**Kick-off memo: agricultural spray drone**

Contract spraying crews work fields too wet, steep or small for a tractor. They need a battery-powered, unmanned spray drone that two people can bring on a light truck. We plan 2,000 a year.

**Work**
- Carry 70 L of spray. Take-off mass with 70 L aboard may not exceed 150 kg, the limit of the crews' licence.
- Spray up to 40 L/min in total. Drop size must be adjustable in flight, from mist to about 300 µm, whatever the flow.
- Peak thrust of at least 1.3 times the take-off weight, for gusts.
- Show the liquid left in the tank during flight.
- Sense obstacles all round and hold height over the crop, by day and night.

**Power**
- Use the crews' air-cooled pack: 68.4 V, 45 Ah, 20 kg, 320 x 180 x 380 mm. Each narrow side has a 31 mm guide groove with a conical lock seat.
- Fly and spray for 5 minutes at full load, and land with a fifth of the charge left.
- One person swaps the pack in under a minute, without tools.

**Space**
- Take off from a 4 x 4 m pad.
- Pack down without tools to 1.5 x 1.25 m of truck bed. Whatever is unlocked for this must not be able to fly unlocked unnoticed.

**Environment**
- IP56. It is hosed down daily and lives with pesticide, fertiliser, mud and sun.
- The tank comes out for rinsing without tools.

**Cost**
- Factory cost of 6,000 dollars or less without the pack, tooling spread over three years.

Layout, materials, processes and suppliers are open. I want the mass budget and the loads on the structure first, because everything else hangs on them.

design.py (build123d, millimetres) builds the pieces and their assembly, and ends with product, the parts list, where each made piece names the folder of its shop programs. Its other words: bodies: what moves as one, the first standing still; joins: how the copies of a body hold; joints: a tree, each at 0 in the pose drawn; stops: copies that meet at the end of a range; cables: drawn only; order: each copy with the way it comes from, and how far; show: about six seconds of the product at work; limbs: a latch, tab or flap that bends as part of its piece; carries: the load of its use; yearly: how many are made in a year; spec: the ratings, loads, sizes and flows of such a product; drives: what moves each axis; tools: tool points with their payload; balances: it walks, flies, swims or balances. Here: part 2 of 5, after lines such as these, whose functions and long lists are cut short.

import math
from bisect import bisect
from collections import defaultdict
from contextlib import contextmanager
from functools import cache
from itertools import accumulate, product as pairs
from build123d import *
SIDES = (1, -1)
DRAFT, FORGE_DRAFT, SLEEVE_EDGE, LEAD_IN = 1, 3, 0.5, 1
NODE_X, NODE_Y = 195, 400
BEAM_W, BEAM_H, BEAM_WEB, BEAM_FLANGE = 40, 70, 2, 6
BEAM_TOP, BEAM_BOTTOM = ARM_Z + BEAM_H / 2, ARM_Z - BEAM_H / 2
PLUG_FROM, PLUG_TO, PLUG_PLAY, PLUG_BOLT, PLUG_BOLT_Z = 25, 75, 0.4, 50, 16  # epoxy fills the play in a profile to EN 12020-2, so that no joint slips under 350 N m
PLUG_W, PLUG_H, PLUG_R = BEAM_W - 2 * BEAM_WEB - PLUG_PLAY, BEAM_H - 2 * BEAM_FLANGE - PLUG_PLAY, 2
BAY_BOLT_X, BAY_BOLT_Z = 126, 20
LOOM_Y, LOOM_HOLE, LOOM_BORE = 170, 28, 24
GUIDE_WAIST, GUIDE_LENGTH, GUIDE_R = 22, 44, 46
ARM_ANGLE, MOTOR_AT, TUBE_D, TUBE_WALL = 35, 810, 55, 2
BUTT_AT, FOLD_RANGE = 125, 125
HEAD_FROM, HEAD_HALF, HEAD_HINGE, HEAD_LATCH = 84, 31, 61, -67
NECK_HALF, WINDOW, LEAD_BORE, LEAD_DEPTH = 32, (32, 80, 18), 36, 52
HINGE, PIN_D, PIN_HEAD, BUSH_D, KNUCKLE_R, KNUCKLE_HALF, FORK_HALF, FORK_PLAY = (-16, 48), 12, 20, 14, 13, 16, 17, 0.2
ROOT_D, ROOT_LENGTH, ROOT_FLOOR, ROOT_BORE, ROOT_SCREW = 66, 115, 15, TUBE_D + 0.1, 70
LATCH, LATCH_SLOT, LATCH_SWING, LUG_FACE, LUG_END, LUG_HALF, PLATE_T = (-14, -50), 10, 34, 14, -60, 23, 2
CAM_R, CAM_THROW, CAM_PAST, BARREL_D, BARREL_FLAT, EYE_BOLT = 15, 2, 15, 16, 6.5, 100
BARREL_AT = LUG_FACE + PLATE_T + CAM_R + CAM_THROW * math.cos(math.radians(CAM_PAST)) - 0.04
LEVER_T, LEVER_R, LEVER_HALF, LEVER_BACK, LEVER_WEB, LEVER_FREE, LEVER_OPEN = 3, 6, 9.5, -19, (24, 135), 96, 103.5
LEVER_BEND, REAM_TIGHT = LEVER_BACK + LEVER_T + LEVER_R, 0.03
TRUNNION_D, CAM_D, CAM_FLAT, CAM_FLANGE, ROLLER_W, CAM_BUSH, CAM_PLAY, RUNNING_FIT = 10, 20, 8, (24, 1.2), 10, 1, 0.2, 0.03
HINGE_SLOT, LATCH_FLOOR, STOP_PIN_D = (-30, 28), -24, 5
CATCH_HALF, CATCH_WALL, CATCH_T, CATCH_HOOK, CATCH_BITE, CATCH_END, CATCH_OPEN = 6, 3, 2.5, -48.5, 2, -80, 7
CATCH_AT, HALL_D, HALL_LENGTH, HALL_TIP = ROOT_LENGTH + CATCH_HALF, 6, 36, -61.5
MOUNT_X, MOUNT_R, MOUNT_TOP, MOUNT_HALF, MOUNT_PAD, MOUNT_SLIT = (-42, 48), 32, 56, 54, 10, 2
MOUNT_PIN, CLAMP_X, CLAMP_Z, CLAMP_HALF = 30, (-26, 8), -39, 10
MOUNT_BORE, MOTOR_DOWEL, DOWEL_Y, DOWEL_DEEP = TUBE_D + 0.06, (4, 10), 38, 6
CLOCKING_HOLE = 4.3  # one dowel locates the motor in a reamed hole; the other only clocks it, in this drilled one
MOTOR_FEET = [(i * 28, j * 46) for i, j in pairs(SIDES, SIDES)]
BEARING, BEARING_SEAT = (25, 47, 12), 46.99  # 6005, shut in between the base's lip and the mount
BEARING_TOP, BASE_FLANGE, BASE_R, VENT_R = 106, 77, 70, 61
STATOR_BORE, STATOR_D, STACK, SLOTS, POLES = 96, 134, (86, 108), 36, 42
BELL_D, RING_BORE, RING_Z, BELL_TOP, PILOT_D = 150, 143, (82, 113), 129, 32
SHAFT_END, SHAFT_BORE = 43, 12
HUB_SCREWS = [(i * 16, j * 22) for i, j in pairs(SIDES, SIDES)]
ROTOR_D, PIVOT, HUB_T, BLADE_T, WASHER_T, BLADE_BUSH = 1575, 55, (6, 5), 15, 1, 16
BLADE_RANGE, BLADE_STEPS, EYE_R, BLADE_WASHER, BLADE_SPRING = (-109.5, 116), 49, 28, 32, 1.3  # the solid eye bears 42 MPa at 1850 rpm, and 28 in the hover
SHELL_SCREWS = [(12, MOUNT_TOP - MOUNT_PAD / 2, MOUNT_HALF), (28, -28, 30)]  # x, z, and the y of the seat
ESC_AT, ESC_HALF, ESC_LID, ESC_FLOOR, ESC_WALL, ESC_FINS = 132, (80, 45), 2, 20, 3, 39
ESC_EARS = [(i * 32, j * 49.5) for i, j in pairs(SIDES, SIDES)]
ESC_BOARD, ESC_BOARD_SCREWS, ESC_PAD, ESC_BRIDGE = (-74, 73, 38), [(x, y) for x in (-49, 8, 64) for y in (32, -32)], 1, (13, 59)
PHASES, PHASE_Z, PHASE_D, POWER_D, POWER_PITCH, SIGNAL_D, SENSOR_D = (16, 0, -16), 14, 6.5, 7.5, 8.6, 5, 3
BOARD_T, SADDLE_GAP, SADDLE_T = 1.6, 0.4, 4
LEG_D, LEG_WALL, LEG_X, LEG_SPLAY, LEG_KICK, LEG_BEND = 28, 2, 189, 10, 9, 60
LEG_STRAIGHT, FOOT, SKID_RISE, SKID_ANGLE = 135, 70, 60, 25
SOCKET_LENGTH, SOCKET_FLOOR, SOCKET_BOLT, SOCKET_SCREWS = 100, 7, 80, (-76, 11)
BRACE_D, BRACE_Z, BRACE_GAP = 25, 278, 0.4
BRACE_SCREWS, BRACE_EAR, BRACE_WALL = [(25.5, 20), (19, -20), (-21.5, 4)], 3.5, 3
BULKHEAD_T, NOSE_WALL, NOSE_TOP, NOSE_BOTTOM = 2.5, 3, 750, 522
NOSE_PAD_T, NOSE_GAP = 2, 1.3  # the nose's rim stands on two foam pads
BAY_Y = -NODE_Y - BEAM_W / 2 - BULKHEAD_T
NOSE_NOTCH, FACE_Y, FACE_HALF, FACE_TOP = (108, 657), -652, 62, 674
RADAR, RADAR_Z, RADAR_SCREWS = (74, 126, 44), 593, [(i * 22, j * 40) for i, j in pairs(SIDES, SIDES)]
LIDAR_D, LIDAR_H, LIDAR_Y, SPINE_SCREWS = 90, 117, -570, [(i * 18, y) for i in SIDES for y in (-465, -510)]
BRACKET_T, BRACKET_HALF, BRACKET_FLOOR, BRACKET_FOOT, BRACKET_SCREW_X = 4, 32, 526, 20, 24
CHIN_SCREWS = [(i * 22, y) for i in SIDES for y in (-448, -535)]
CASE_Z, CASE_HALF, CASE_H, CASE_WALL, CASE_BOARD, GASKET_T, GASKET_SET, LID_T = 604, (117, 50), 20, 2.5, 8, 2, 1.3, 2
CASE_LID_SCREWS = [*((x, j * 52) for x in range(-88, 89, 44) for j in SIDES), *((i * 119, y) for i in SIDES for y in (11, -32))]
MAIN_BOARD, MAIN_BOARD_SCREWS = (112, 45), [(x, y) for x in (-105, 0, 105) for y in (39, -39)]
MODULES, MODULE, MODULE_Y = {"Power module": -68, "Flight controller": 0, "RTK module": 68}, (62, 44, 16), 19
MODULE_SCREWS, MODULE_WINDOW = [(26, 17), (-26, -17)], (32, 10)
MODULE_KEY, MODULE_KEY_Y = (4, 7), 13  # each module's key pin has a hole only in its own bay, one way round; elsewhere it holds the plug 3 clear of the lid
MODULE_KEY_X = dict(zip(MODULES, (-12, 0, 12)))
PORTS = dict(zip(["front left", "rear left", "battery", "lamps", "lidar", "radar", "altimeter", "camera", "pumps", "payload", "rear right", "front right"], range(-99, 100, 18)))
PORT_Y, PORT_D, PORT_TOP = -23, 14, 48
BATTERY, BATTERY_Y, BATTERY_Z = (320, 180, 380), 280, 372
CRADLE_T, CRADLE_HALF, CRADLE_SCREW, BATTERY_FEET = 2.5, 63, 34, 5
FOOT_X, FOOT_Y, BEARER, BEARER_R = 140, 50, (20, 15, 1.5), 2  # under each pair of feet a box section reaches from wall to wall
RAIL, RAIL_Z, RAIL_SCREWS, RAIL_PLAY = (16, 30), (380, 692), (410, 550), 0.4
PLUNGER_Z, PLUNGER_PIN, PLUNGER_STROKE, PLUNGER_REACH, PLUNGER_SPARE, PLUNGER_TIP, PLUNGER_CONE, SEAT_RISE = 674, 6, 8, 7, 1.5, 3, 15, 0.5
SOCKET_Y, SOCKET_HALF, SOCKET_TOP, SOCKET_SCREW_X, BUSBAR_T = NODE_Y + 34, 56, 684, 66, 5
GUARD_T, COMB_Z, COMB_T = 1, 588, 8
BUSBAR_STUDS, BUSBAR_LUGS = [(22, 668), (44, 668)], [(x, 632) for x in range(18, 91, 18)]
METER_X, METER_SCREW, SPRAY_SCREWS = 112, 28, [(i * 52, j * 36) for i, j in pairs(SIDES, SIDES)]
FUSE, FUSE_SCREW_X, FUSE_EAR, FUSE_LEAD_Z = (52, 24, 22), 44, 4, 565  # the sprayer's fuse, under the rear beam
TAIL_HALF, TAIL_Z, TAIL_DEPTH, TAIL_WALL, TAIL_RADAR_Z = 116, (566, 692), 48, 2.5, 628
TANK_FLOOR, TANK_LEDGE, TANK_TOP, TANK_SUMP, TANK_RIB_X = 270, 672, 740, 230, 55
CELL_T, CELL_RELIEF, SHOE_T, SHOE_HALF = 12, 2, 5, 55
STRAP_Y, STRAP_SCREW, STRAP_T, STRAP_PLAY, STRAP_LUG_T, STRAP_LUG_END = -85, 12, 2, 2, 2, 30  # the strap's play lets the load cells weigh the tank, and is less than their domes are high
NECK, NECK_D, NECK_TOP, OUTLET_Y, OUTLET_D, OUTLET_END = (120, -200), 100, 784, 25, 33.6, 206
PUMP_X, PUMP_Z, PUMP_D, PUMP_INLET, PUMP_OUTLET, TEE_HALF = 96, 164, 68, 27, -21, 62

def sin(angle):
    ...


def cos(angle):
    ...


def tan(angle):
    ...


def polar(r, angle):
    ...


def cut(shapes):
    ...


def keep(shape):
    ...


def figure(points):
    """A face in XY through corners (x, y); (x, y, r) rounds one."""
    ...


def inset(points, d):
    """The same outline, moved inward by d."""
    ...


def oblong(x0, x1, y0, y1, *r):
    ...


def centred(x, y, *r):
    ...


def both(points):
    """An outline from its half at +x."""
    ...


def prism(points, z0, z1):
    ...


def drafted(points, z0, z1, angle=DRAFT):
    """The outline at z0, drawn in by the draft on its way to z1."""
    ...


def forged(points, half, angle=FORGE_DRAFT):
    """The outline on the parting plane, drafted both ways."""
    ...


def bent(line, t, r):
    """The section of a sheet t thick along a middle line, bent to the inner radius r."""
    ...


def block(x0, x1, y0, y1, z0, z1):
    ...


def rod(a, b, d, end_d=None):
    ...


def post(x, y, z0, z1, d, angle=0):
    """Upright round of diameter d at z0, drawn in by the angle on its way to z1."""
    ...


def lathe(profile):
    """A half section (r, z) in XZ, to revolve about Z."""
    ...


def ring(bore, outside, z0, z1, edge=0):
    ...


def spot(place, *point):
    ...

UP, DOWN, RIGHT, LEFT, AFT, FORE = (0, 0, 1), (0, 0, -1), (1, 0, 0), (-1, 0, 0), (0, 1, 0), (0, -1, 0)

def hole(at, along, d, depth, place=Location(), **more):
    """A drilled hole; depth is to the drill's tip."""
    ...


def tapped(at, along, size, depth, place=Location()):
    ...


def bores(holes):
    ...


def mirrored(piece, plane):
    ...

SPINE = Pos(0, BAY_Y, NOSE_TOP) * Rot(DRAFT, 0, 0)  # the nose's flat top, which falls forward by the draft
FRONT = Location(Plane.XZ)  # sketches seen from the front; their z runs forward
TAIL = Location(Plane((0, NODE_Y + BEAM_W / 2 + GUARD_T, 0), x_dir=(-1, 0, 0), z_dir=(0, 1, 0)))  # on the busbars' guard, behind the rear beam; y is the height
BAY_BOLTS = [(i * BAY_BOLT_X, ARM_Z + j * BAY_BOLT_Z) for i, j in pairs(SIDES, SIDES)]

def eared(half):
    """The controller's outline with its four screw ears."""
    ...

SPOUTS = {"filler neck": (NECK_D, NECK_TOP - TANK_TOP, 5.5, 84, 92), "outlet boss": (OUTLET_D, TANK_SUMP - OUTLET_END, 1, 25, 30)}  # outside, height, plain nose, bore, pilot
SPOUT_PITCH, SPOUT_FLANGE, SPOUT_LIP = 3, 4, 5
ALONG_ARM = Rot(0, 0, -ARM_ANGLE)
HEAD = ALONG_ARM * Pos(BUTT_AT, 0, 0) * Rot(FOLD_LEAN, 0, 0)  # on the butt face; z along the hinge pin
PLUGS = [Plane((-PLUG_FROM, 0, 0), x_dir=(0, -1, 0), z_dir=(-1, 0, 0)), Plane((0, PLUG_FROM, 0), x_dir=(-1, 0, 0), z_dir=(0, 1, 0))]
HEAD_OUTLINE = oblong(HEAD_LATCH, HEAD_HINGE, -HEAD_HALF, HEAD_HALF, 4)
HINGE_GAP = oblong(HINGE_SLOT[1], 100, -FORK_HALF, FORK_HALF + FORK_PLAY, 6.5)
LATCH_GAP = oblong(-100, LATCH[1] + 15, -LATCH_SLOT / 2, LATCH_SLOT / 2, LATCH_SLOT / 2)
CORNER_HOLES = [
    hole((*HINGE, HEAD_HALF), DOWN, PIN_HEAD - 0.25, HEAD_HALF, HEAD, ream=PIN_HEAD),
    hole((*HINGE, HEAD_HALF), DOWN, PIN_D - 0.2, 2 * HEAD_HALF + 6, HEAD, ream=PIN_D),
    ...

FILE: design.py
@cache
def corner_forging():
    half, end = BEAM_W / 2 + 2.5, PLUG_TO + 3
    fore, aft = ([(*spot(ALONG_ARM, u, k * v)[:2], r) for u, v, r in ((62, NECK_HALF, 12), (84, 56, 6), (104, 56, 3))] for k in (-1, 1))
    plan = [(-end, -half, 5), (-24, -half, 10), *fore, *aft[::-1], (half, 23.5, 10), (half, end, 5), (-half, end, 5), (-half, half, 4), (-end, half, 5)]
    window = oblong(*WINDOW[:2], -WINDOW[2], WINDOW[2], 10)
    with BuildPart() as corner:
        add(forged(plan, BEAM_H / 2))
        add(ALONG_ARM * forged(oblong(HEAD_FROM + 3, BUTT_AT + 3, -77, 71, 5), 51))
        cut(ALONG_ARM * forged(window, BEAM_H / 2, -5))
        for plug in PLUGS:  # pockets that lighten the plugs
            cut([plug * Plane((0, k * BEAM_H / 2, 0), x_dir=(0, 0, k), z_dir=(0, -k, 0)) * drafted(oblong(k * 6, k * 36, -13, 13, 8), 0, 13.5, 5) for k in SIDES])
    return corner.part


@cache
def make_right_corner():
    with BuildPart() as corner:
        add(corner_forging())
        outline, length = centred(PLUG_W / 2, PLUG_H / 2, PLUG_R), PLUG_TO - PLUG_FROM
        for plug in PLUGS:
            cut(plug * (block(-40, 40, -50, 50, 0, 70) - prism(outline, 0, length - LEAD_IN) - drafted(outline, length - LEAD_IN, length, 45)))
        across = HEAD * Location(Plane.YZ)
        cut(across * (block(-110, 110, -80, 80, HEAD_FROM - BUTT_AT, 20) - prism(HEAD_OUTLINE, HEAD_FROM - BUTT_AT, 0)))
        cut([across * prism(HINGE_GAP, HINGE_SLOT[0], 1), across * prism(LATCH_GAP, LATCH_FLOOR, 1), across * post(0, 0, 1, -LEAD_DEPTH, LEAD_BORE)])
        cut(across * drafted(HINGE_GAP, -LEAD_IN, 0, -45))
        cut(bores(CORNER_HOLES))
    return corner.part


@cache
def make_left_corner():
    return mirrored(make_right_corner(), Plane.YZ)


# ---- Arm root and latch

ROOT_PAD, LUG_FOOT, LUG_SLOT, KNUCKLE_INNER = ROOT_D / 2 + 3, -34, oblong(-90, LATCH[1] + 4.5, -4.2, 4.2, 4.2), HINGE[1] - KNUCKLE_R + 0.3
ROOT_HOLES = [hole((*HINGE, KNUCKLE_HALF), DOWN, BUSH_D - 0.25, 2 * KNUCKLE_HALF + 6, ream=BUSH_D),
              *(tapped((ROOT_SCREW, 0, k * ROOT_PAD), (0, 0, -k), 6, 11) for k in SIDES)]  # two screws lock the bonded tube; their tips end in its wall, and leave its bore free


@cache
def root_forging():
    # The knuckle's web meets the edge of the fork's floor when the arm is folded.
    x, y = HINGE_SLOT[0] - HINGE[0], HEAD_HINGE - HINGE[1]
    web = 90 + FOLD_RANGE - math.degrees(math.atan2(y, x) + math.acos(KNUCKLE_R / math.hypot(x, y)))
    back, peak = HINGE[0] - KNUCKLE_R, HINGE[1] + KNUCKLE_R * (1 / cos(web) + tan(web))
    knuckle = [(back, HINGE[1] - KNUCKLE_R, KNUCKLE_R), (-3, HINGE[1] - KNUCKLE_R, 4), (2, 18, 2), (back + (peak - 18) / tan(web), 18, 2), (back, peak, KNUCKLE_R)]
    with BuildPart() as root:
        add(rod((-5, 0, 0), (ROOT_LENGTH + 5, 0, 0), ROOT_D))
        keep(forged(oblong(-3.4, ROOT_LENGTH + 3.4, -ROOT_D, ROOT_D), ROOT_D / 2 + 1))
        add([forged(knuckle, KNUCKLE_HALF + 0.6), forged(oblong(-3.7, 14, -36, 30, 4), 28), forged(oblong(-3, LUG_FACE + 2.5, LUG_END, -20, 3), LUG_HALF)])
        add([post(ROOT_SCREW, 0, k * 25, k * ROOT_PAD, 18, 5) for k in SIDES])
    return root.part


@cache
def make_arm_root():
    with BuildPart() as root:
        add(root_forging())
        cut(block(-40, 0, -80, 80, -50, 50) - block(-40, 0, KNUCKLE_INNER, 80, -KNUCKLE_HALF, KNUCKLE_HALF))
        cut([block(ROOT_LENGTH, 130, -50, 50, -50, 50), block(LUG_FACE, 30, -70, LUG_FOOT, -30, 30), Plane.YZ * prism(LUG_SLOT, -5, 30)])
        revolve(figure([(-1, 0), (-1, LEAD_BORE / 2), (ROOT_FLOOR, LEAD_BORE / 2), (ROOT_FLOOR, ROOT_BORE / 2), (ROOT_LENGTH - 0.8, ROOT_BORE / 2),
                        (ROOT_LENGTH, ROOT_BORE / 2 + 0.8), (ROOT_LENGTH, 0)]), Axis.X, mode=Mode.SUBTRACT)
        cut(bores(ROOT_HOLES))
    return root.part


# The pin's nut and three conical washers draw the knuckle against the fork with 7 kN: 40 MPa on the bushes' flanges, and 17 N m of friction against the 13 of a folded arm's weight.
PIN_THREAD, PIN_END, PIN_TOP, PIN_RELIEF, HINGE_SPRING = (10, 1.5), -54, HEAD_HALF + 8, (7.6, -HEAD_HALF - 2.5, 0.5 - HEAD_HALF), (10.5, 23, 2.5, 3)
PIN_PROFILE = [(PIN_THREAD[0] / 2 - 1.2, PIN_END), (PIN_THREAD[0] / 2, PIN_END + 1.2), (PIN_THREAD[0] / 2, PIN_RELIEF[2]), (PIN_D / 2 - 0.6, PIN_RELIEF[2]), (PIN_D / 2 - 0.015, PIN_RELIEF[2] + 1),
               (PIN_D / 2 - 0.015, FORK_HALF), (PIN_HEAD / 2 - 0.4, FORK_HALF), (PIN_HEAD / 2 - 0.015, FORK_HALF + 0.4), (PIN_HEAD / 2 - 0.015, PIN_TOP - 0.6), (PIN_HEAD / 2 - 0.6, PIN_TOP)]
PIN_HOLES = [hole((PIN_HEAD / 2, 0, PIN_TOP - 4.5), (-1, 0, 0), 4, PIN_HEAD + 3)]  # for a tommy bar


@cache
def make_hinge_pin():
    with BuildPart() as pin:
        revolve(lathe([(0, PIN_END), *PIN_PROFILE, (0, PIN_TOP)]), Axis.Z)
        revolve(ring(PIN_RELIEF[0], 20, *PIN_RELIEF[1:]), Axis.Z, mode=Mode.SUBTRACT)
        cut(bores(PIN_HOLES))
    return pin.part


CAM_AT = polar(CAM_THROW, 180 + CAM_PAST)  # just past centre when the lever's toe rests on the root


def lever_eye():
    """The round with a flat in which an eccentric is keyed."""
    r, (x, y) = (CAM_D + CAM_PLAY) / 2, CAM_AT
    reach = 180 - math.degrees(math.acos((CAM_FLAT + CAM_PLAY / 4) / r))
    corners = [polar(r, CAM_PAST - reach), *((*polar(r / cos(reach / 4), CAM_PAST + k * reach / 4), r - 0.01) for k in (-3, -1, 1, 3)), polar(r, CAM_PAST + reach)]
    return [(x + u, y + v, *rest) for u, v, *rest in corners]


def lever_cheek():
    (x, y), r = CAM_AT, CAM_R - 0.5
    toe, (start, end) = -LATCH[1] - math.sqrt(ROOT_D ** 2 / 4 - LEVER_HALF ** 2), LEVER_WEB
    return [(start, LEVER_BEND), (start - 4, LEVER_BEND, 6), (13, y - r, 6), (x - r, y - r, r), (x - r, y + r, r), (12, y + r, 12),
            (28, 4, 12), (44, 4, 8), (56, toe, 4), (68, toe, 4), (79, 8, 8), (end, 8, 5), (end, LEVER_BEND)]


LEVER_WINDOW = oblong(CATCH_AT - BARREL_AT - CATCH_HALF - 1, CATCH_AT - BARREL_AT + CATCH_HALF + 1, CATCH_HOOK - LATCH[1] - 7, CATCH_HOOK - LATCH[1] + 0.5, 1)


@cache
def make_latch_lever():
    back, mid = LEVER_BACK + LEVER_T / 2, LEVER_HALF + LEVER_T / 2
    with BuildPart() as lever:
        add([prism(lever_cheek(), k * LEVER_HALF, k * (LEVER_HALF + LEVER_T)) for k in SIDES])
        add(Plane.YZ * prism(bent([(LEVER_BEND, mid), (back, mid), (back, -mid), (LEVER_BEND, -mid)], LEVER_T, LEVER_R), *LEVER_WEB))
        cut([prism(lever_eye(), -20, 20), prism(LEVER_WINDOW, -20, 20)])
    return lever.part


CATCH_FINGER, CATCH_R = LEVER_HALF + LEVER_T + 0.5, TUBE_D / 2 + CATCH_WALL
CATCH_BORE = rod((HALL_TIP + 0.5, 0, 0), (0.4 - TUBE_D / 2, 0, 0), HALL_D + 0.7, HALL_D + 0.1)


@cache
def make_latch_catch():
    """A collar on the arm, z along it. Its finger hooks into the shut lever until a thumb bends it aside; its post holds the Hall switch under the lever's magnet."""
    y, back, root, bore = CATCH_FINGER, CATCH_FINGER + CATCH_T, 2 - TUBE_D / 2, TUBE_D / 2 + 0.05
    barb = LEVER_HALF + LEVER_T - CATCH_BITE
    finger = [(root, y), (CATCH_HOOK, y), (CATCH_HOOK, barb), (CATCH_HOOK - 1, barb), (CATCH_HOOK - 6, y), (CATCH_END, y, 1), (CATCH_END, back, 1), (root + 2, back)]
    with BuildPart() as catch:
        add([post(0, 0, 0, k * CATCH_HALF, 2 * CATCH_R, DRAFT) for k in SIDES])
        add([forged(finger, CATCH_HALF, DRAFT), forged(oblong(HALL_TIP + 0.5, root, -5.5, 5.5, 1), CATCH_HALF - 0.5, DRAFT)])
        cut([post(0, 0, 0, k * CATCH_HALF, 2 * bore, -0.6) for k in SIDES])
        cut(CATCH_BORE)
    return catch.part


ROLLER_AT = LEVER_T + CAM_PLAY  # along an eccentric, from the inside of the lever
CAM_LENGTH = ROLLER_AT + ROLLER_W + CAM_PLAY + CAM_FLANGE[1]
CAM_PROFILE = [(CAM_D / 2 - SLEEVE_EDGE, 0), ((CAM_D - RUNNING_FIT) / 2, SLEEVE_EDGE), *((d / 2, CAM_LENGTH - CAM_FLANGE[1]) for d in (CAM_D - RUNNING_FIT, CAM_FLANGE[0])), (CAM_FLANGE[0] / 2, CAM_LENGTH)]
CAM_HOLES = [hole((CAM_THROW, 0, CAM_LENGTH), DOWN, TRUNNION_D + 2 * CAM_BUSH - 0.2, CAM_LENGTH + 6, ream=TRUNNION_D + 2 * CAM_BUSH, countersink=TRUNNION_D + 2 * CAM_BUSH + LEAD_IN)]


@cache
def make_cam_eccentric():
    with BuildPart() as cam:
        revolve(lathe([(0, 0), *CAM_PROFILE, (0, CAM_LENGTH)]), Axis.Z)
        cut([block(-CAM_D, -CAM_FLAT, -CAM_D, CAM_D, 0, LEVER_T + CAM_PLAY / 2), *bores(CAM_HOLES)])
    return cam.part


ROLLER = (CAM_D + 2 * CAM_BUSH, 2 * CAM_R)


@cache
def make_cam_roller():  # it bears on the plate with 1000 MPa
    with BuildPart() as roller:
        revolve(ring(*ROLLER, 0, ROLLER_W, SLEEVE_EDGE), Axis.Z)
    return roller.part


E_CLIP = (8, 16, 1)  # DIN 6799: groove, outside, thickness
BARREL_HALF, CLIP_AT = LEVER_HALF - CAM_PLAY, LEVER_HALF + CAM_LENGTH + CAM_PLAY / 2
BARREL_GROOVE, BARREL_END = (CLIP_AT, CLIP_AT + E_CLIP[2] + 0.1), CLIP_AT + 3
BARREL_PROFILE = [(TRUNNION_D / 2 - SLEEVE_EDGE, BARREL_END), *(((TRUNNION_D - RUNNING_FIT) / 2, z) for z in (BARREL_END - SLEEVE_EDGE, BARREL_HALF)), (BARREL_D / 2, BARREL_HALF)]
BARREL_HOLES = [hole((BARREL_FLAT, 0, 0), (-1, 0, 0), 8.2, BARREL_D + 2)]


@cache
def make_latch_barrel():
    with BuildPart() as barrel:
        revolve(lathe([(0, BARREL_END), *BARREL_PROFILE, *((r, -z) for r, z in BARREL_PROFILE[::-1]), (0, -BARREL_END)]), Axis.Z)
        for k in SIDES:
            revolve(ring(E_CLIP[0], BARREL_D, *(k * z for z in BARREL_GROOVE)), Axis.Z, mode=Mode.SUBTRACT)
        cut([block(i * BARREL_FLAT, i * BARREL_D, -BARREL_D, BARREL_D, -BARREL_END, BARREL_END) for i in SIDES])
        cut(bores(BARREL_HOLES))
    return barrel.part


LATCH_PLATE = [(y, k * z, r) for k in SIDES for y, z, r in [(LUG_SLOT[1][0] + 0.2, 4.4, 4.4), (LUG_END + 4, 4.4, 1.5), (LUG_END + 4, LUG_HALF, 1.5), (LUG_FOOT - 1, LUG_HALF, 2)][::k]]


@cache
def make_latch_plate():  # the hard track of the rollers; a bolt that began to swing out would draw them harder onto it
    return plate(LATCH_PLATE, [], PLATE_T)


GUIDE_D, GUIDE_MOUTH = LEAD_BORE - 0.1, GUIDE_WAIST / 2 + GUIDE_R - math.sqrt(GUIDE_R ** 2 - GUIDE_LENGTH ** 2 / 4)


@cache
def make_loom_guide():  # flared both ways, so that the sheath meets no edge of the corner
    half = GUIDE_LENGTH / 2
    with BuildPart() as guide:
        with BuildSketch(Plane.XZ):
            with BuildLine():
                ThreePointArc((GUIDE_MOUTH, -half), (GUIDE_WAIST / 2, 0), (GUIDE_MOUTH, half))
                Polyline((GUIDE_MOUTH, half), (GUIDE_D / 2, half), (GUIDE_D / 2, -half), (GUIDE_MOUTH, -half))
            make_face()
        revolve(axis=Axis.Z)
    return guide.part


COLLAR = (ROOT_D, 14)


@cache
def make_arm_collar():
    with BuildPart() as collar:
        revolve(ring(TUBE_D, COLLAR[0], 0, COLLAR[1]), Axis.Z)
    return collar.part



MOUNT_SECTION = both([(CLAMP_HALF, -45, 1.5), (CLAMP_HALF, -32, 1), (SHELL_SCREWS[1][2], -32, 1), (SHELL_SCREWS[1][2], -24, 1), (23, -22, 1), (MOUNT_R, -9, 12),
                      (MOUNT_R, MOUNT_TOP - MOUNT_PAD, 3), (MOUNT_HALF, MOUNT_TOP - MOUNT_PAD, 1), (MOUNT_HALF, MOUNT_TOP, 1)])
MOUNT_HOLLOW, NUT_ROOM = both([(0, 38, 30), (28, 19, 2), (28, MOUNT_TOP - 5, 3)]), 41
MOUNT_HOLES = [
    *(hole((x, y, MOUNT_TOP), DOWN, 6.6, MOUNT_PAD + 4) for x, y in MOTOR_FEET),
    *(tapped((x, j * seat, z), (0, -j, 0), 4, 8) for x, z, seat in SHELL_SCREWS for j in SIDES),
    *(hole((0, j * DOWEL_Y, MOUNT_TOP), DOWN, MOTOR_DOWEL[0] - 0.2, DOWEL_DEEP + 2, ream=MOTOR_DOWEL[0] - REAM_TIGHT) for j in SIDES),
    *(hole((MOUNT_PIN, j * MOUNT_R, 0), (0, -j, 0), 5.2, 9) for j in SIDES),
    *(h for x in CLAMP_X for h in (hole((x, -CLAMP_HALF, CLAMP_Z), (0, 1, 0), 6.6, CLAMP_HALF + 1), tapped((x, CLAMP_HALF, CLAMP_Z), (0, -1, 0), 6, CLAMP_HALF + 1)))]


@cache
def make_motor_mount():
    with BuildPart() as mount:
        extrude(Plane.YZ.offset(MOUNT_X[0]) * (figure(MOUNT_SECTION) - figure(MOUNT_HOLLOW)), MOUNT_X[1] - MOUNT_X[0], dir=(1, 0, 0))
        cut(rod((MOUNT_X[0], 0, 0), (MOUNT_X[0] + LEAD_IN, 0, 0), MOUNT_BORE + 2 * LEAD_IN, MOUNT_BORE))
        cut([rod((-60, 0, 0), (60, 0, 0), MOUNT_BORE), block(-60, 60, -MOUNT_SLIT / 2, MOUNT_SLIT / 2, -50, -20), post(0, 0, MOUNT_TOP - 7, MOUNT_TOP, NUT_ROOM)])
        cut(bores(MOUNT_HOLES))
    return mount.part


BASE_STOCK, BASE_LIP, BASE_TOP = 0.5, 40, BEARING_TOP + 3.5
BASE_HOLES = [*(tapped((x, y, MOUNT_TOP), UP, 6, 12) for x, y in MOTOR_FEET),
              hole((0, DOWEL_Y, MOUNT_TOP), UP, MOTOR_DOWEL[0] - 0.2, 8, ream=MOTOR_DOWEL[0] + REAM_TIGHT, countersink=MOTOR_DOWEL[0] + LEAD_IN),
              hole((0, -DOWEL_Y, MOUNT_TOP), UP, CLOCKING_HOLE, 8, countersink=CLOCKING_HOLE + LEAD_IN),
              *(hole((*polar(STATOR_BORE / 2 + 3, angle), MOUNT_TOP + 10.75), (*polar(-1, angle), 0), 12, 14) for angle in range(0, 360, 20) if angle % 60)]  # air in, rain out
BASE_VENTS = [angle + turn for angle in (-100, -80, -40, -20, 0, 20, 40) for turn in (0, 180)]


@cache
def base_casting():
    low, seat, bore = MOUNT_TOP - BASE_STOCK, STATOR_BORE / 2, BEARING[1] / 2
    with BuildPart() as base:
        revolve(lathe([(bore - 0.3, low), (seat - 0.5, low), (seat + 0.2, BASE_FLANGE - 4, 2), (BASE_R + 0.4, BASE_FLANGE - 4), (BASE_R + 0.6, BASE_FLANGE), (seat + 3, BASE_FLANGE, 1.5),
                       (seat + 2.7, STACK[0] + BASE_STOCK), (seat + 0.8, STACK[0] + BASE_STOCK), (seat + 0.3, STACK[1]), (seat - 3.2, STACK[1], 1), (seat - 4.6, MOUNT_TOP + 4.5, 2),
                       (bore + 5, MOUNT_TOP + 4.5, 2), (bore + 3.6, BASE_TOP, 1), (BASE_LIP / 2 - 0.6, BASE_TOP), (BASE_LIP / 2 - 0.4, BEARING_TOP - BASE_STOCK), (bore - 1.1, BEARING_TOP - BASE_STOCK)]), Axis.Z)
        for x, y in MOTOR_FEET:
            add(Rot(0, 0, math.degrees(math.atan2(y, x))) * drafted([(seat - 3, -6.2), (math.hypot(x, y) + 6.2, -6.2, 6), (math.hypot(x, y) + 6.2, 6.2, 6), (seat - 3, 6.2)], BASE_FLANGE - 1, low, 1.5))
        cut([post(x, y, low, BASE_FLANGE, 4.8, DRAFT) for x, y in MOTOR_FEET])
        with PolarLocations(0, 6):
            add(drafted(oblong(bore + 2, seat - 2, -2.2, 2.2), MOUNT_TOP + 3, 92, 1.5))
        cut([post(*polar(VENT_R, angle), BASE_FLANGE - 4, BASE_FLANGE, 9, 4) for angle in BASE_VENTS])
    return base.part


BASE_BORE = [(BEARING_SEAT / 2 + 0.8, MOUNT_TOP), (BEARING_SEAT / 2, MOUNT_TOP + 0.8), (BEARING_SEAT / 2, BEARING_TOP), (BASE_LIP / 2, BEARING_TOP), (BASE_LIP / 2, BASE_TOP + 1)]
BASE_SEAT = [(STATOR_BORE / 2 - 0.8, STACK[1]), (STATOR_BORE / 2, STACK[1] - 0.8), (STATOR_BORE / 2, STACK[0]), (STATOR_BORE / 2 + 4, STACK[0])]


@cache
def make_motor_base():
    with BuildPart() as base:
        add(base_casting())
        revolve(lathe([(0, 50), (80, 50), (80, MOUNT_TOP), *BASE_BORE, (0, BASE_TOP + 1)]), Axis.Z, mode=Mode.SUBTRACT)
        revolve(lathe([*BASE_SEAT, (STATOR_BORE / 2 + 4, STACK[1])]), Axis.Z, mode=Mode.SUBTRACT)
        revolve(ring(2 * BASE_R, 2 * BASE_R + 4, BASE_FLANGE - 5, BASE_FLANGE), Axis.Z, mode=Mode.SUBTRACT)
        cut(bores(BASE_HOLES))
    return base.part

BELL_PARTING, BELL_DECK, BELL_HUB, SPIGOT_R = BELL_TOP - 7.5, BELL_TOP - 5, 31, RING_BORE / 2 - 0.03
# The bell is a centrifugal fan with six windows in its rim, 2400 mm2. In the hover it draws with 69 Pa on the hollow base and 35 on the stator's slots:
# 10 L/s, which the motor's 400 W warm by 33 K.
FAN_VANES, FAN_FOOT, BELL_ROOF, RIM_BORE = 12, STACK[1] + 7.5, BELL_DECK - 3, 138
FAN_WINDOWS, FAN_SILL, FAN_CUTTER, FAN_SWEEP = FAN_VANES // 2, RING_Z[1] + 1, 25, 20  # each is cut over twice this angle, between two vanes that stand as pillars
FAN_PATH = RIM_BORE / 2 - 1.5 + FAN_CUTTER / 2
BELL_HOLES = [tapped((x, y, BELL_TOP), DOWN, 6, 17) for x, y in HUB_SCREWS]
BELL_RIM = [(BELL_D / 2 - 1, BELL_DECK), (BELL_D / 2, BELL_DECK - 1), (BELL_D / 2, RING_Z[1] - 2)]
BELL_SPIGOT = [(SPIGOT_R - 0.6, RING_Z[1] - 4.5), (SPIGOT_R, RING_Z[1] - 3.9), (SPIGOT_R, RING_Z[1]), (BELL_D / 2 + 2, RING_Z[1])]
BELL_BOSS = [(BELL_HUB / 2, BEARING_TOP), (BELL_HUB / 2, BEARING_TOP + 2), (BELL_HUB / 2 + 3, BEARING_TOP + 2)]


@cache
def bell_forging():
    r, foot = BELL_D / 2, BELL_SPIGOT[0][1]
    with BuildPart() as bell:
        revolve(lathe([(0, BELL_TOP + 1), (33.5, BELL_TOP + 1, 1.5), (34.5, BELL_DECK, 3), (r + 0.8, BELL_DECK, 1.5), (r + 1, BELL_PARTING), (r + 0.6, RING_Z[1] - 1, 1), (SPIGOT_R + 1.4, RING_Z[1] - 1, 1),
                       (SPIGOT_R + 0.9, foot, 1), (RIM_BORE / 2, foot, 1), (RIM_BORE / 2 - 0.7, BELL_ROOF, 1.5), (34.5, BELL_ROOF, 3), (33.5, BEARING_TOP + 5.5, 1.5), (BELL_HUB / 2 + 1.8, BEARING_TOP + 5.5, 2),
                       (BELL_HUB / 2 + 1, BEARING_TOP - 1, 1.5), (0, BEARING_TOP - 1)]), Axis.Z)
        with PolarLocations(0, FAN_VANES):
            add(drafted(oblong(31, RIM_BORE / 2 + 2, -2, 2), BELL_ROOF + 1, FAN_FOOT, 5))
    return bell.part


@cache
def make_motor_bell():
    r = BEARING[0] / 2
    with BuildPart() as bell:
        add(bell_forging())
        for turned in ([(0, 100), (BELL_BOSS[-1][0], 100), *BELL_BOSS[::-1], (r, BEARING_TOP), (r, BELL_TOP - 0.6), (r + 0.6, BELL_TOP), (40, BELL_TOP), (40, BELL_TOP + 4), (0, BELL_TOP + 4)],
                       [*BELL_SPIGOT, (BELL_SPIGOT[-1][0], BELL_SPIGOT[0][1])], [*BELL_RIM, (80, BELL_RIM[-1][1]), (80, BELL_DECK)]):
            revolve(lathe(turned), Axis.Z, mode=Mode.SUBTRACT)
        with BuildSketch(Plane.XY.offset(FAN_SILL)):
            with PolarLocations(0, FAN_WINDOWS, 180 / FAN_WINDOWS):
                SlotArc(Edge.make_circle(FAN_PATH, start_angle=-FAN_SWEEP, end_angle=FAN_SWEEP), FAN_CUTTER)
        extrude(amount=BELL_ROOF - FAN_SILL, dir=UP, mode=Mode.SUBTRACT)
        cut(bores(BELL_HOLES))
    return bell.part


@cache
def make_flux_ring():
    with BuildPart() as flux:
        revolve(ring(RING_BORE, BELL_D, *RING_Z, SLEEVE_EDGE), Axis.Z)
    return flux.part


SHAFT_THREAD, SHAFT_RELIEF = (20, 1.5), (17.6, MOUNT_TOP - 2.5, MOUNT_TOP + 0.5)
SHAFT_PROFILE = [(SHAFT_THREAD[0] / 2 - 1.2, SHAFT_END), (SHAFT_THREAD[0] / 2, SHAFT_END + 1.2), (SHAFT_THREAD[0] / 2, SHAFT_RELIEF[2]), (BEARING[0] / 2 - 0.6, SHAFT_RELIEF[2]),
                 (BEARING[0] / 2 + 0.005, SHAFT_RELIEF[2] + 1), (BEARING[0] / 2 + 0.005, BEARING_TOP + 0.5), (BEARING[0] / 2 + 0.025, BEARING_TOP + 1.5), (BEARING[0] / 2 + 0.025, BELL_TOP),
                 (PILOT_D / 2, BELL_TOP), (PILOT_D / 2, BELL_TOP + 3.4), (PILOT_D / 2 - 0.6, BELL_TOP + 4)]  # bearing seats 25 k6


@cache
def make_motor_shaft():
    with BuildPart() as shaft:
        revolve(lathe([(SHAFT_BORE / 2, SHAFT_END), *SHAFT_PROFILE, (SHAFT_BORE / 2, BELL_TOP + 4)]), Axis.Z)
        revolve(ring(SHAFT_RELIEF[0], 30, *SHAFT_RELIEF[1:]), Axis.Z, mode=Mode.SUBTRACT)
    return shaft.part


SPACER = BEARING_TOP - MOUNT_TOP - 2 * BEARING[2]
SLEEVES = {"inner spacer": (BEARING[0] + 0.2, 31, SPACER), "outer spacer": (41, BEARING[1] - 0.15, SPACER), "blade bush": (8.2, BLADE_BUSH, BLADE_T + 2 * WASHER_T + BLADE_SPRING)}  # bore, outside, length


@cache
def sleeve(name):
    bore, outside, length = SLEEVES[name]
    with BuildPart() as bush:
        revolve(ring(bore, outside, 0, length, SLEEVE_EDGE), Axis.Z)
    return bush.part


def make_inner_spacer():
    return sleeve("inner spacer")


def make_outer_spacer():
    return sleeve("outer spacer")


def make_blade_bush():
    return sleeve("blade bush")


HUB_PLATE = both([(24, -30, 10), (PIVOT + 16, -14, 14), (PIVOT + 16, 14, 14), (24, 30, 10)])
HUB_PLATE_HOLES = [(0, 0, PILOT_D + 0.2), *((x, y, 6.6) for x, y in HUB_SCREWS), *((i * PIVOT, 0, 8.3) for i in SIDES)]
HUB_STRAP, HUB_STRAP_HOLES = centred(PIVOT + 14, 14, 14), [(i * PIVOT, 0, 8.3) for i in SIDES]


def plate(outline, holes, t, windows=()):
    with BuildPart() as flat:
        with BuildSketch():
            add(figure(outline))
            for x, y, d in holes:
                with Locations((x, y)):
                    Circle(d / 2, mode=Mode.SUBTRACT)
            for window in windows:
                cut(figure(window))
        extrude(amount=t, dir=UP)
    return flat.part


@cache
def make_hub_plate():
    return plate(HUB_PLATE, HUB_PLATE_HOLES, HUB_T[0])


@cache
def make_hub_strap():
    return plate(HUB_STRAP, HUB_STRAP_HOLES, HUB_T[1])


ESC_LID_HOLES = [(0, 0, LOOM_BORE), *((x, y, 5.5) for x, y in ESC_EARS)]


@cache
def make_controller_lid():
    return plate(eared(6), ESC_LID_HOLES, ESC_LID)


ESC_BOARD_OUTLINE = [p for j in (-1, 1) for p in [(ESC_BOARD[0], j * 28, 4), (ESC_BOARD[0] + 16, j * ESC_BOARD[2], 6), (ESC_BOARD[1], j * ESC_BOARD[2], 3)][::-j]]


@cache
def make_controller_board():
    return plate(ESC_BOARD_OUTLINE, [(x, y, 3.2) for x, y in ESC_BOARD_SCREWS], BOARD_T)


# ---- Landing gear: z runs up the legs

UPRIGHT = Rot(0, LEG_SPLAY, 0)
SOCKET_FLANGE, SOCKET_PAD, SOCKET_BORE = 6, 19.8, LEG_D + 0.25
SOCKET_DRAFT = 0.7
SOCKET_SEAT = SOCKET_PAD - (SOCKET_BOLT - 4) * tan(SOCKET_DRAFT)
SOCKET_HOLES = [hole((0, 0, -SOCKET_FLOOR - 1), UP, 8.5, SOCKET_FLOOR + 6), hole((0, SOCKET_PAD, -SOCKET_BOLT), (0, -1, 0), 5.2, 2 * SOCKET_PAD + 2),
                *(hole((SOCKET_SCREWS[0], j * SOCKET_SCREWS[1], 0), DOWN, 6.6, SOCKET_FLANGE + 3, UPRIGHT) for j in SIDES)]


@cache
def socket_casting():
    reach = SOCKET_SCREWS[0] - 10
    with BuildPart() as socket:
        add([post(0, 0, 10, -SOCKET_LENGTH, 37.8, SOCKET_DRAFT), drafted(centred(6.5, SOCKET_PAD + 10 * tan(SOCKET_DRAFT), 1.5), 10, -SOCKET_LENGTH + 8, SOCKET_DRAFT)])
        add(drafted(oblong(reach, 0, -18, 18, 6), 20, -20, 2) & UPRIGHT * block(-100, 30, -30, 30, -SOCKET_FLANGE, 0))
        add(Plane.YZ * prism([(-2.9, 20), (-1.2, -80), (1.2, -80), (2.9, 20)], reach + 3, 0) & FRONT * prism([(reach, 14), (-15, -80), (-15, 14)], -5, 5))
        cut(UPRIGHT * block(-100, 40, -30, 30, 0, 40))
        cut([post(0, 0, -SOCKET_LENGTH, -SOCKET_FLOOR - 0.3, LEG_D - 0.2, 0.6), post(0, 0, 5, -SOCKET_FLOOR - 1, 8.4, 3), drafted(oblong(-17.5, -7.5, -9, 9, 4), 5, -2.5, 5)])
    return socket.part


@cache
def make_leg_socket():
    with BuildPart() as socket:
        add(socket_casting())
        cut([post(0, 0, -SOCKET_LENGTH, -SOCKET_FLOOR, SOCKET_BORE), post(0, 0, -SOCKET_LENGTH, LEAD_IN - SOCKET_LENGTH, SOCKET_BORE + 2 * LEAD_IN, 45)])
        cut(bores(SOCKET_HOLES))
    return socket.part


def skid_line():
    """Corners (y, z) of the landing frame's middle line, from the rear socket to the front one."""
    depth = (BEAM_BOTTOM - LEG_D / 2) / cos(LEG_SPLAY)
    toe = NODE_Y + (depth - LEG_STRAIGHT) * tan(LEG_KICK)
    heel = toe - LEG_BEND * (tan(45 + LEG_KICK / 2) + tan(SKID_ANGLE / 2)) - FOOT
    return both([(NODE_Y, -SOCKET_FLOOR), (NODE_Y, -LEG_STRAIGHT), (toe, -depth), (heel, -depth), (heel - SKID_RISE / tan(SKID_ANGLE), SKID_RISE - depth)])


@cache
def make_landing_frame():
    with BuildPart() as frame:
        with BuildLine(Plane.YZ) as line:
            FilletPolyline(*skid_line(), radius=LEG_BEND)
        with BuildSketch(Plane((0, NODE_Y, -SOCKET_FLOOR))):
            Circle(LEG_D / 2)
            Circle(LEG_D / 2 - LEG_WALL, mode=Mode.SUBTRACT)
        sweep(path=line.wire())
        cut([rod((0, j * NODE_Y - LEG_D, -SOCKET_BOLT), (0, j * NODE_Y + LEG_D, -SOCKET_BOLT), 5.2) for j in SIDES])
    return frame.part


BRACE_DOWN = (BEAM_BOTTOM - BRACE_Z) / cos(LEG_SPLAY)
BRACE_X, BRACE_Y = LEG_X + BRACE_DOWN * sin(LEG_SPLAY), NODE_Y + (BRACE_DOWN - LEG_STRAIGHT) * tan(LEG_KICK)
BRACE_HALF, BRACE_LEAN = round(BRACE_X) - 18, math.degrees(math.asin(sin(LEG_SPLAY) * cos(LEG_KICK)))


@cache
def make_cross_brace():
    with BuildPart() as brace:
        revolve(ring(BRACE_D - 2 * LEG_WALL, BRACE_D, -BRACE_HALF, BRACE_HALF), Axis.Z)
    return brace.part


CLAMP_PLAN = [(-23, -25.5, 3), (23, -25.5, 5), (46, -17, 2), (46, 17, 2), (30, 25.5, 5), (-14, 25.5, 3), (-27, 9, 5), (-27, -1, 5)]


def clamp_tubes(wall):
    leg = Vector(sin(BRACE_LEAN), cos(BRACE_LEAN)) * 60
    return [rod(-leg, leg, LEG_D + 2 * wall), rod((0, 0, 0), (70, 0, 0), BRACE_D + 2 * wall)]


@cache
def brace_clamp():
    with BuildPart() as clamp:
        add([*clamp_tubes(BRACE_WALL), block(-40, 60, -40, 40, 0, BRACE_GAP + BRACE_EAR)])
        keep(drafted(CLAMP_PLAN, BRACE_GAP, 20))
        cut(clamp_tubes(0))
    return clamp.part


@cache
def make_upper_brace_clamp():
    with BuildPart() as clamp:
        add(brace_clamp())
        cut([post(x, y, 0, 10, 4.5) for x, y in BRACE_SCREWS])
    return clamp.part


@cache
def make_lower_brace_clamp():
    with BuildPart() as clamp:
        add(brace_clamp().mirror(Plane.XY))
        add([post(x, y, -BRACE_GAP, -13, 8.6, DRAFT) for x, y in BRACE_SCREWS])
        cut([post(x, y, -BRACE_GAP, -13, 3.5, 0.5) for x, y in BRACE_SCREWS])
    return clamp.part


# ---- Inside the nose

WEB_Y, BRACKET_R, BRACKET_TAP = FACE_Y + 2 + RADAR[2], 5, BRACKET_T + 1.5
BRACKET_TOP = NOSE_TOP - (NOSE_WALL + BRACKET_T / 2) / cos(DRAFT)
FOOT_Z = (BRACKET_FLOOR + 14, NOSE_TOP - NOSE_WALL - 16)
FOOT_SCREWS = [(i * BRACKET_SCREW_X, z) for i in SIDES for z in FOOT_Z]
BULKHEAD = both([(84, NOSE_BOTTOM + 2, 4), (99, 584, 4), (134, 584, 4), (134, 646, 4), (103, 650, 4), (96, 676, 20), (80, 702, 20), (62, 728, 20), (54, NOSE_TOP - 1, 4)])
BULKHEAD_HOLES = [(x, z, 4.5) for x, z in BAY_BOLTS + FOOT_SCREWS]
BRACKET_LINE = [(BAY_Y - BRACKET_T / 2, BRACKET_TOP - BRACKET_FOOT), *((y, BRACKET_TOP + (y - BAY_Y) * tan(DRAFT)) for y in (BAY_Y - BRACKET_T / 2, WEB_Y + BRACKET_T / 2)),
                *((y, BRACKET_FLOOR + BRACKET_T / 2) for y in (WEB_Y + BRACKET_T / 2, BAY_Y - BRACKET_T / 2)), (BAY_Y - BRACKET_T / 2, BRACKET_FLOOR + BRACKET_FOOT)]
BRACKET_HOLES = [
    *(hole((x, BAY_Y, z), (0, -1, 0), 4.5, 7) for x, z in FOOT_SCREWS), *(tapped((x, y, BRACKET_FLOOR), UP, 4, BRACKET_TAP) for x, y in CHIN_SCREWS),
    *(tapped((x, y - BAY_Y, -NOSE_WALL), DOWN, 4, BRACKET_TAP, SPINE) for x, y in SPINE_SCREWS),
    *(hole((x, WEB_Y, RADAR_Z + z), (0, 1, 0), d, 9) for x, z, d in [(0, 0, 10), *((x, z, 4.5) for x, z in RADAR_SCREWS)])]


@cache
def make_bulkhead():
    return plate(BULKHEAD, BULKHEAD_HOLES, BULKHEAD_T)


@cache
def make_sensor_bracket():
    with BuildPart() as bracket:
        extrude(Plane.YZ * figure(bent(BRACKET_LINE, BRACKET_T, BRACKET_R)), BRACKET_HALF, both=True)
        cut(bores(BRACKET_HOLES))
    return bracket.part


# A strut across the bracket makes a truss of it, and two stays tie its feet back to the cross beam: the head's first modes lie above 50 Hz.
# Lines are (y, z) in the middle of the sheet.
STAY_T, STAY_TAB, STAY_LAP = 3, 7, 11  # a tab's end and its bend from its screws
STRUT_Y, STRUT_Z = (BAY_Y - BRACKET_T - STAY_T / 2, WEB_Y + BRACKET_T + STAY_T / 2), (FOOT_Z[1], RADAR_Z + RADAR_SCREWS[1][1])
STRUT_LINE = [(y, z + up) for y, z, ups in zip(STRUT_Y, STRUT_Z, ((STAY_TAB - 1, -STAY_LAP), (STAY_LAP, -STAY_TAB))) for up in ups]
STRUT_HOLES = [(i * x, z, 4.5) for x, z in zip((BRACKET_SCREW_X, RADAR_SCREWS[0][0]), STRUT_Z) for i in SIDES]
STRUT_WINDOW = oblong(20, 70, -12, 12, 6)  # along the strut from its lower bend: the radar's lead passes
STAY_Y = BAY_Y + BULKHEAD_T + STAY_T / 2
STAYS = {  # line, half widths at the bracket and at the beam, and the screws in the beam: x, size
    "upper stay": ([(STAY_Y, FOOT_Z[1] + STAY_TAB), (STAY_Y, FOOT_Z[1] - STAY_LAP), *((y - NODE_Y, BEAM_TOP + STAY_T / 2) for y in (17, -STAY_LAP))], (BRACKET_HALF, SOCKET_SCREW_X + 10), (SOCKET_SCREW_X, 5)),
    "lower stay": ([(STAY_Y, FOOT_Z[0] - STAY_TAB), (STAY_Y, FOOT_Z[0] + STAY_LAP), *((y - NODE_Y, BEAM_BOTTOM - STAY_T / 2) for y in (-14, STAY_LAP))], (BRACKET_HALF, FUSE_SCREW_X + 8), (FUSE_SCREW_X, 4))}
NOSE_PAD = [(99, 662, 1), (95.5, 676, 20), (79.5, 702, 20), (61.5, 728, 20), (54.5, 745, 1), (47, 745, 1), (54.5, 725, 20), (73, 698, 20), (88, 673, 14), (91, 662, 1)]


def on_leg(a, b):
    """The frame of a bent sheet's leg from a to b: x along it, y across the aircraft."""
    along = Vector(0, *b) - Vector(0, *a)
    return Location(Plane((0, *a), x_dir=along, z_dir=along.cross(Vector(RIGHT))))


@cache
def make_sensor_strut():
    with BuildPart() as strut:
        extrude(Plane.YZ * figure(bent(STRUT_LINE, STAY_T, STAY_T)), BRACKET_HALF, both=True)
        cut([on_leg(STRUT_LINE[2], STRUT_LINE[1]) * prism(STRUT_WINDOW, -STAY_T, STAY_T), *(rod((x, BAY_Y, z), (x, WEB_Y, z), d) for x, z, d in STRUT_HOLES)])
    return strut.part


def stay_taper(name):
    """Where the stay begins and ends to widen, along its slanted leg, and its half width there."""
    line, halves, screws = STAYS[name]
    return list(zip((5, math.dist(line[1], line[2]) - 10), halves))


@cache
def stay(name):
    (line, halves, (x, size)), (near, far) = STAYS[name], stay_taper(name)
    waste = [(-50, near[1]), near, far, (far[0], 100), (-50, 100)]
    with BuildPart() as sheet:
        extrude(Plane.YZ * figure(bent(line, STAY_T, STAY_T)), far[1], both=True)
        cut([on_leg(*line[1:3]) * prism([(u, i * v) for u, v in waste], -12, 12) for i in SIDES])
        cut([rod((u, BAY_Y, z), (u, STAY_Y + STAY_T, z), 4.5) for u, z in FOOT_SCREWS] + [post(i * x, -NODE_Y, line[-1][1] - STAY_T, line[-1][1] + STAY_T, size + 0.5) for i in SIDES])
    return sheet.part


def make_upper_stay():
    return stay("upper stay")


def make_lower_stay():
    return stay("lower stay")


@cache
def make_nose_pad():
    return plate(NOSE_PAD, [], NOSE_PAD_T)


def case_rim(grow=0.0):
    """The interface case's outline with the ears of its lid screws."""
    x, y = CASE_HALF
    ear = ((9, 0, 2), (4, 6.5, 2.5), (-4, 6.5, 2.5), (-9, 0, 2))
    top = [(u + along, y + out, r) for u, v in sorted(CASE_LID_SCREWS, reverse=True) if v > y for along, out, r in ear]
    end = [(x + out, v - along, r) for u, v in sorted(CASE_LID_SCREWS) if u > x for along, out, r in ear]
    return inset([*end, (x, y, 6), *top, (-x, y, 6), *((-u, v, r) for u, v, r in end[::-1]), (-x, -y, 6), *((u, -v, r) for u, v, r in top[::-1]), (x, -y, 6)], -grow)


CASE_EARS = [(x, z - CASE_Z) for x, z in BAY_BOLTS]


@cache
def make_interface_case():
    with BuildPart() as case:
        add(drafted(centred(*CASE_HALF, 6), CASE_H, 0))
        add([drafted(oblong(x - 13 * math.copysign(1, x), x + 7 * math.copysign(1, x), y - 7, y + 7, 3), 3, 0) for x, y in CASE_EARS])
        add([FRONT * prism(both([(CASE_HALF[0] + 0.4, 2.5), (CASE_HALF[0] + 0.1, CASE_H)]), -y - 6.9, -y + 6.9) for x, y in CASE_EARS if x > 0])  # over the ears the wall is drafted the other way
        cut(drafted(inset(centred(*CASE_HALF, 6), CASE_WALL), CASE_H, CASE_WALL))
        add([post(x, y, CASE_H, 0, 6.6, DRAFT) for x, y in CASE_LID_SCREWS] + [post(x, y, 1, CASE_BOARD + 1, 6.8, DRAFT) for x, y in MAIN_BOARD_SCREWS])
        cut([post(x, y, CASE_H, CASE_WALL, 2.4, 0.5) for x, y in CASE_LID_SCREWS] + [post(x, y, CASE_BOARD + 1, 1.8, 2.4, 0.5) for x, y in MAIN_BOARD_SCREWS])
        cut([post(x, y, 0, 3, 4.5) for x, y in CASE_EARS])
    return case.part


LID_EARS = [(x, y, 3.2) for x, y in CASE_LID_SCREWS]
LID_NUTS = [(x + u, MODULE_Y + v, 4.2) for x in MODULES.values() for u, v in MODULE_SCREWS]
LID_KEYS = [(x + MODULE_KEY_X[name], MODULE_Y + MODULE_KEY_Y, MODULE_KEY[0] + 0.3) for name, x in MODULES.items()]
LID_HOLES = [*LID_EARS, *LID_NUTS, *LID_KEYS, *((x, PORT_Y, PORT_D + 0.3) for x in PORTS.values())]
LID_WINDOWS = [oblong(x - MODULE_WINDOW[0] / 2, x + MODULE_WINDOW[0] / 2, MODULE_Y - MODULE_WINDOW[1] / 2, MODULE_Y + MODULE_WINDOW[1] / 2, 1) for x in MODULES.values()]


# The gasket, of closed-cell foam, is too soft to bow the lid. It lies under the whole of it, and grips the sockets and the modules' plugs and key pins that pass through it.
GASKET_LIP, GASKET_GRIP = 0.8, 0.3
GASKET_HOLES = [*LID_EARS, *((x, y, 6.3 - GASKET_GRIP) for x, y, d in LID_NUTS), *((x, y, MODULE_KEY[0] - 2 * GASKET_GRIP) for x, y, d in LID_KEYS),
                *((x, PORT_Y, PORT_D - 2 * GASKET_GRIP) for x in PORTS.values())]
GASKET_WINDOWS = [inset(window, 1 + GASKET_GRIP) for window in LID_WINDOWS]


@cache
def make_interface_gasket():
    return plate(case_rim(GASKET_LIP), GASKET_HOLES, GASKET_T, GASKET_WINDOWS)


@cache
def make_interface_lid():
    return plate(case_rim(), LID_HOLES, LID_T, LID_WINDOWS)


@cache
def make_interface_board():
    return plate(centred(*MAIN_BOARD, 3), [(x, y, 3.2) for x, y in MAIN_BOARD_SCREWS], BOARD_T)


# ---- Battery bay

CRADLE_X, CRADLE_FLOOR = NODE_X - BEAM_W / 2 - 0.5, BATTERY_Z - BATTERY_FEET - BEARER[1] - CRADLE_T
BEARER_HALF = CRADLE_X - 2 * CRADLE_T
CRADLE_LINE = both([(NODE_X + 14, BEAM_TOP + CRADLE_T / 2), (CRADLE_X - CRADLE_T / 2, BEAM_TOP + CRADLE_T / 2), (CRADLE_X - CRADLE_T / 2, CRADLE_FLOOR + CRADLE_T / 2)])
CRADLE_WINDOWS = [oblong(j * 21, j * 51, 390, 560, 5) for j in SIDES]
CRADLE_HOLES, CRADLE_EARS = [(0, z, 4.5) for z in RAIL_SCREWS], [(i * NODE_X, j * CRADLE_SCREW, 6.6) for i, j in pairs(SIDES, SIDES)]
METER_SCREWS = [(i * METER_X + k * METER_SCREW, 0) for i, k in pairs(SIDES, SIDES)]
CRADLE_NUTS = [hole((x, y, CRADLE_FLOOR), UP, 5.4, 6) for x, y in SPRAY_SCREWS + METER_SCREWS]
RAIL_HOLES = [*(hole((0, 0, z), (-1, 0, 0), 3.3, 14) for z in RAIL_SCREWS), tapped((0, 0, PLUNGER_Z), (-1, 0, 0), 12, RAIL[0] + 3)]


@cache
def make_battery_cradle():
    with BuildPart() as cradle:
        extrude(Plane.XZ * figure(bent(CRADLE_LINE, CRADLE_T, CRADLE_T)), CRADLE_HALF, both=True)
        cut([Plane.YZ * s for s in [*(prism(w, -200, 200) for w in CRADLE_WINDOWS), *(post(y, z, -200, 200, d) for y, z, d in CRADLE_HOLES)]])
        cut([*bores(CRADLE_NUTS), *(post(x, y, BEAM_TOP, BEAM_TOP + CRADLE_T, d) for x, y, d in CRADLE_EARS)])
    return cradle.part


@cache
def make_cradle_bearer():
    wide, high, wall = BEARER
    with BuildPart() as bearer:
        with BuildSketch(Plane.YZ):
            RectangleRounded(wide, high, BEARER_R)
            RectangleRounded(wide - 2 * wall, high - 2 * wall, BEARER_R - wall, mode=Mode.SUBTRACT)
        extrude(amount=BEARER_HALF, both=True)
    return bearer.part


@cache
def make_battery_rail():
    with BuildPart() as rail:
        add(block(-RAIL[0], 0, -RAIL[1] / 2, RAIL[1] / 2, *RAIL_Z))
        cut(bores(RAIL_HOLES))
    return rail.part


BUSBAR, BUSBAR_HOLES = [(8, 622, 3), (100, 622, 3), (100, 644, 3), (55, 658, 6), (55, 678, 3), (8, 678, 3)], [(x, z, 6.6) for x, z in BUSBAR_STUDS]
BUSBAR_THREADS = [tapped((x, z, BUSBAR_T), DOWN, 5, BUSBAR_T + 2) for x, z in BUSBAR_LUGS]


@cache
def make_busbar():
    with BuildPart() as bar:
        add(plate(BUSBAR, BUSBAR_HOLES, BUSBAR_T))
        cut(bores(BUSBAR_THREADS))
    return bar.part


# Guard, rear cover and the two halves of the comb shut the busbars in; a bead of silicone seals their seams, and the guard to the socket.
GUARD = both([(BAY_BOLT_X + 7, BEAM_BOTTOM, 4), (BAY_BOLT_X + 7, BEAM_TOP - 2, 4), (TAIL_HALF, BEAM_TOP - 2, 4), (TAIL_HALF, TAIL_Z[1] + 1, 18)])
GUARD_HOLES, GUARD_WINDOW = [(x, z, 4.5) for x, z in BAY_BOLTS], oblong(-SOCKET_HALF - 0.15, SOCKET_HALF + 0.15, BEAM_TOP - 0.15, SOCKET_TOP + 0.15, 0.4)
LUG_Y, COMB_DEEP = SOCKET_Y + BUSBAR_T + 5, TAIL_DEPTH - TAIL_WALL
COMB_SPLIT, BATTERY_LEAD_X = LUG_Y - TAIL.position.Y, -103
COMB_LEADS = sorted([(0, SIGNAL_D), (BATTERY_LEAD_X, SIGNAL_D), *((i * x, POWER_D) for x, z in BUSBAR_LUGS for i in SIDES)])


def comb_half(edge, *r):
    """From the row of leads to its far edge, with a half-round seat for each lead."""
    side, half = math.copysign(1, edge - COMB_SPLIT), [TAIL_HALF - TAIL_WALL - y * tan(2) for y in (COMB_SPLIT, edge)]
    seats = [(x + k * d / 2, *end) for x, d in COMB_LEADS for k in (-1, 1) for end in [(COMB_SPLIT,), (COMB_SPLIT + side * (d / 2 + 0.02), d / 2)][::-k]]
    return [(half[0], COMB_SPLIT), (half[1], edge, *r), (-half[1], edge, *r), (-half[0], COMB_SPLIT), *seats]


COMB, COMB_STRIP = comb_half(COMB_DEEP, 8 - TAIL_WALL), comb_half(0)


@cache
def make_busbar_guard():
    return plate(GUARD, GUARD_HOLES, GUARD_T, [GUARD_WINDOW])


@cache
def make_cable_comb():
    return plate(COMB, [], COMB_T)


@cache
def make_comb_strip():
    return plate(COMB_STRIP, [], COMB_T)


# A shoe on each load cell spreads the tank's weight along the walls beside its ledge: 4 MPa in the polyethylene when it is full.
SHOE, SHOE_HOLES = [p for j in (-1, 1) for p in [(-30, j * 14, 6), (-10, j * 38, 6), (-10, j * SHOE_HALF, 5), (19, j * SHOE_HALF, 5)][::-j]], [(0, 0, 8.4)]


@cache
def make_tank_shoe():
    return plate(SHOE, SHOE_HOLES, SHOE_T)


STRAP_LUG, STRAP_LUG_HOLES = oblong(-12, STRAP_LUG_END, -20, 20, 4), [(0, j * STRAP_SCREW, 5.5) for j in SIDES]


@cache
def make_strap_lug():  # it juts out from the beam, and the strap hooks under it
    return plate(STRAP_LUG, STRAP_LUG_HOLES, STRAP_LUG_T)



# The tee carries nothing: it is plugged between the outlet and both pumps on O-rings. Its barrel holds the strainer, which comes out below
# when the cap is unscrewed; the strainer holds the tank's valve open, so that it then shuts.
TEE_D, TEE_ENDS, TEE_BORE, TEE_THREAD = 28, (-30.5, TANK_SUMP - SPOUT_FLANGE - 1 - PUMP_Z), OUTLET_D + 0.6, (40, 2, 13.5)  # thread: size, pitch, length
SPIGOT_D, SPIGOT_DEEP, SPIGOT_COLLAR, SPIGOT_GLAND = 20, 10, 23, (1, 3.7)  # the O-ring 20 x 2 lies between these depths in the tee's mouth
STRAINER_D, STRAINER_H, VALVE_H, VALVE_LIFT = SPOUTS["outlet boss"][3] - 0.2, 80, 18, 8
BOWL_R, BOWL_DEEP, CASING_HALF, CASING_T, SPIGOT_END, OUTLET_TOP = 27, 16, 30, 5, PUMP_X - TEE_HALF + SPIGOT_DEEP, 46
SPIGOT_SHOULDER = SPIGOT_END - SPIGOT_DEEP + SPIGOT_GLAND[0]
PUMP_PLATE = both([(50, 3, 6), (PUMP_X + 18, -18, 6), (PUMP_X + 18, -72, 6), (50, -79, 6)])
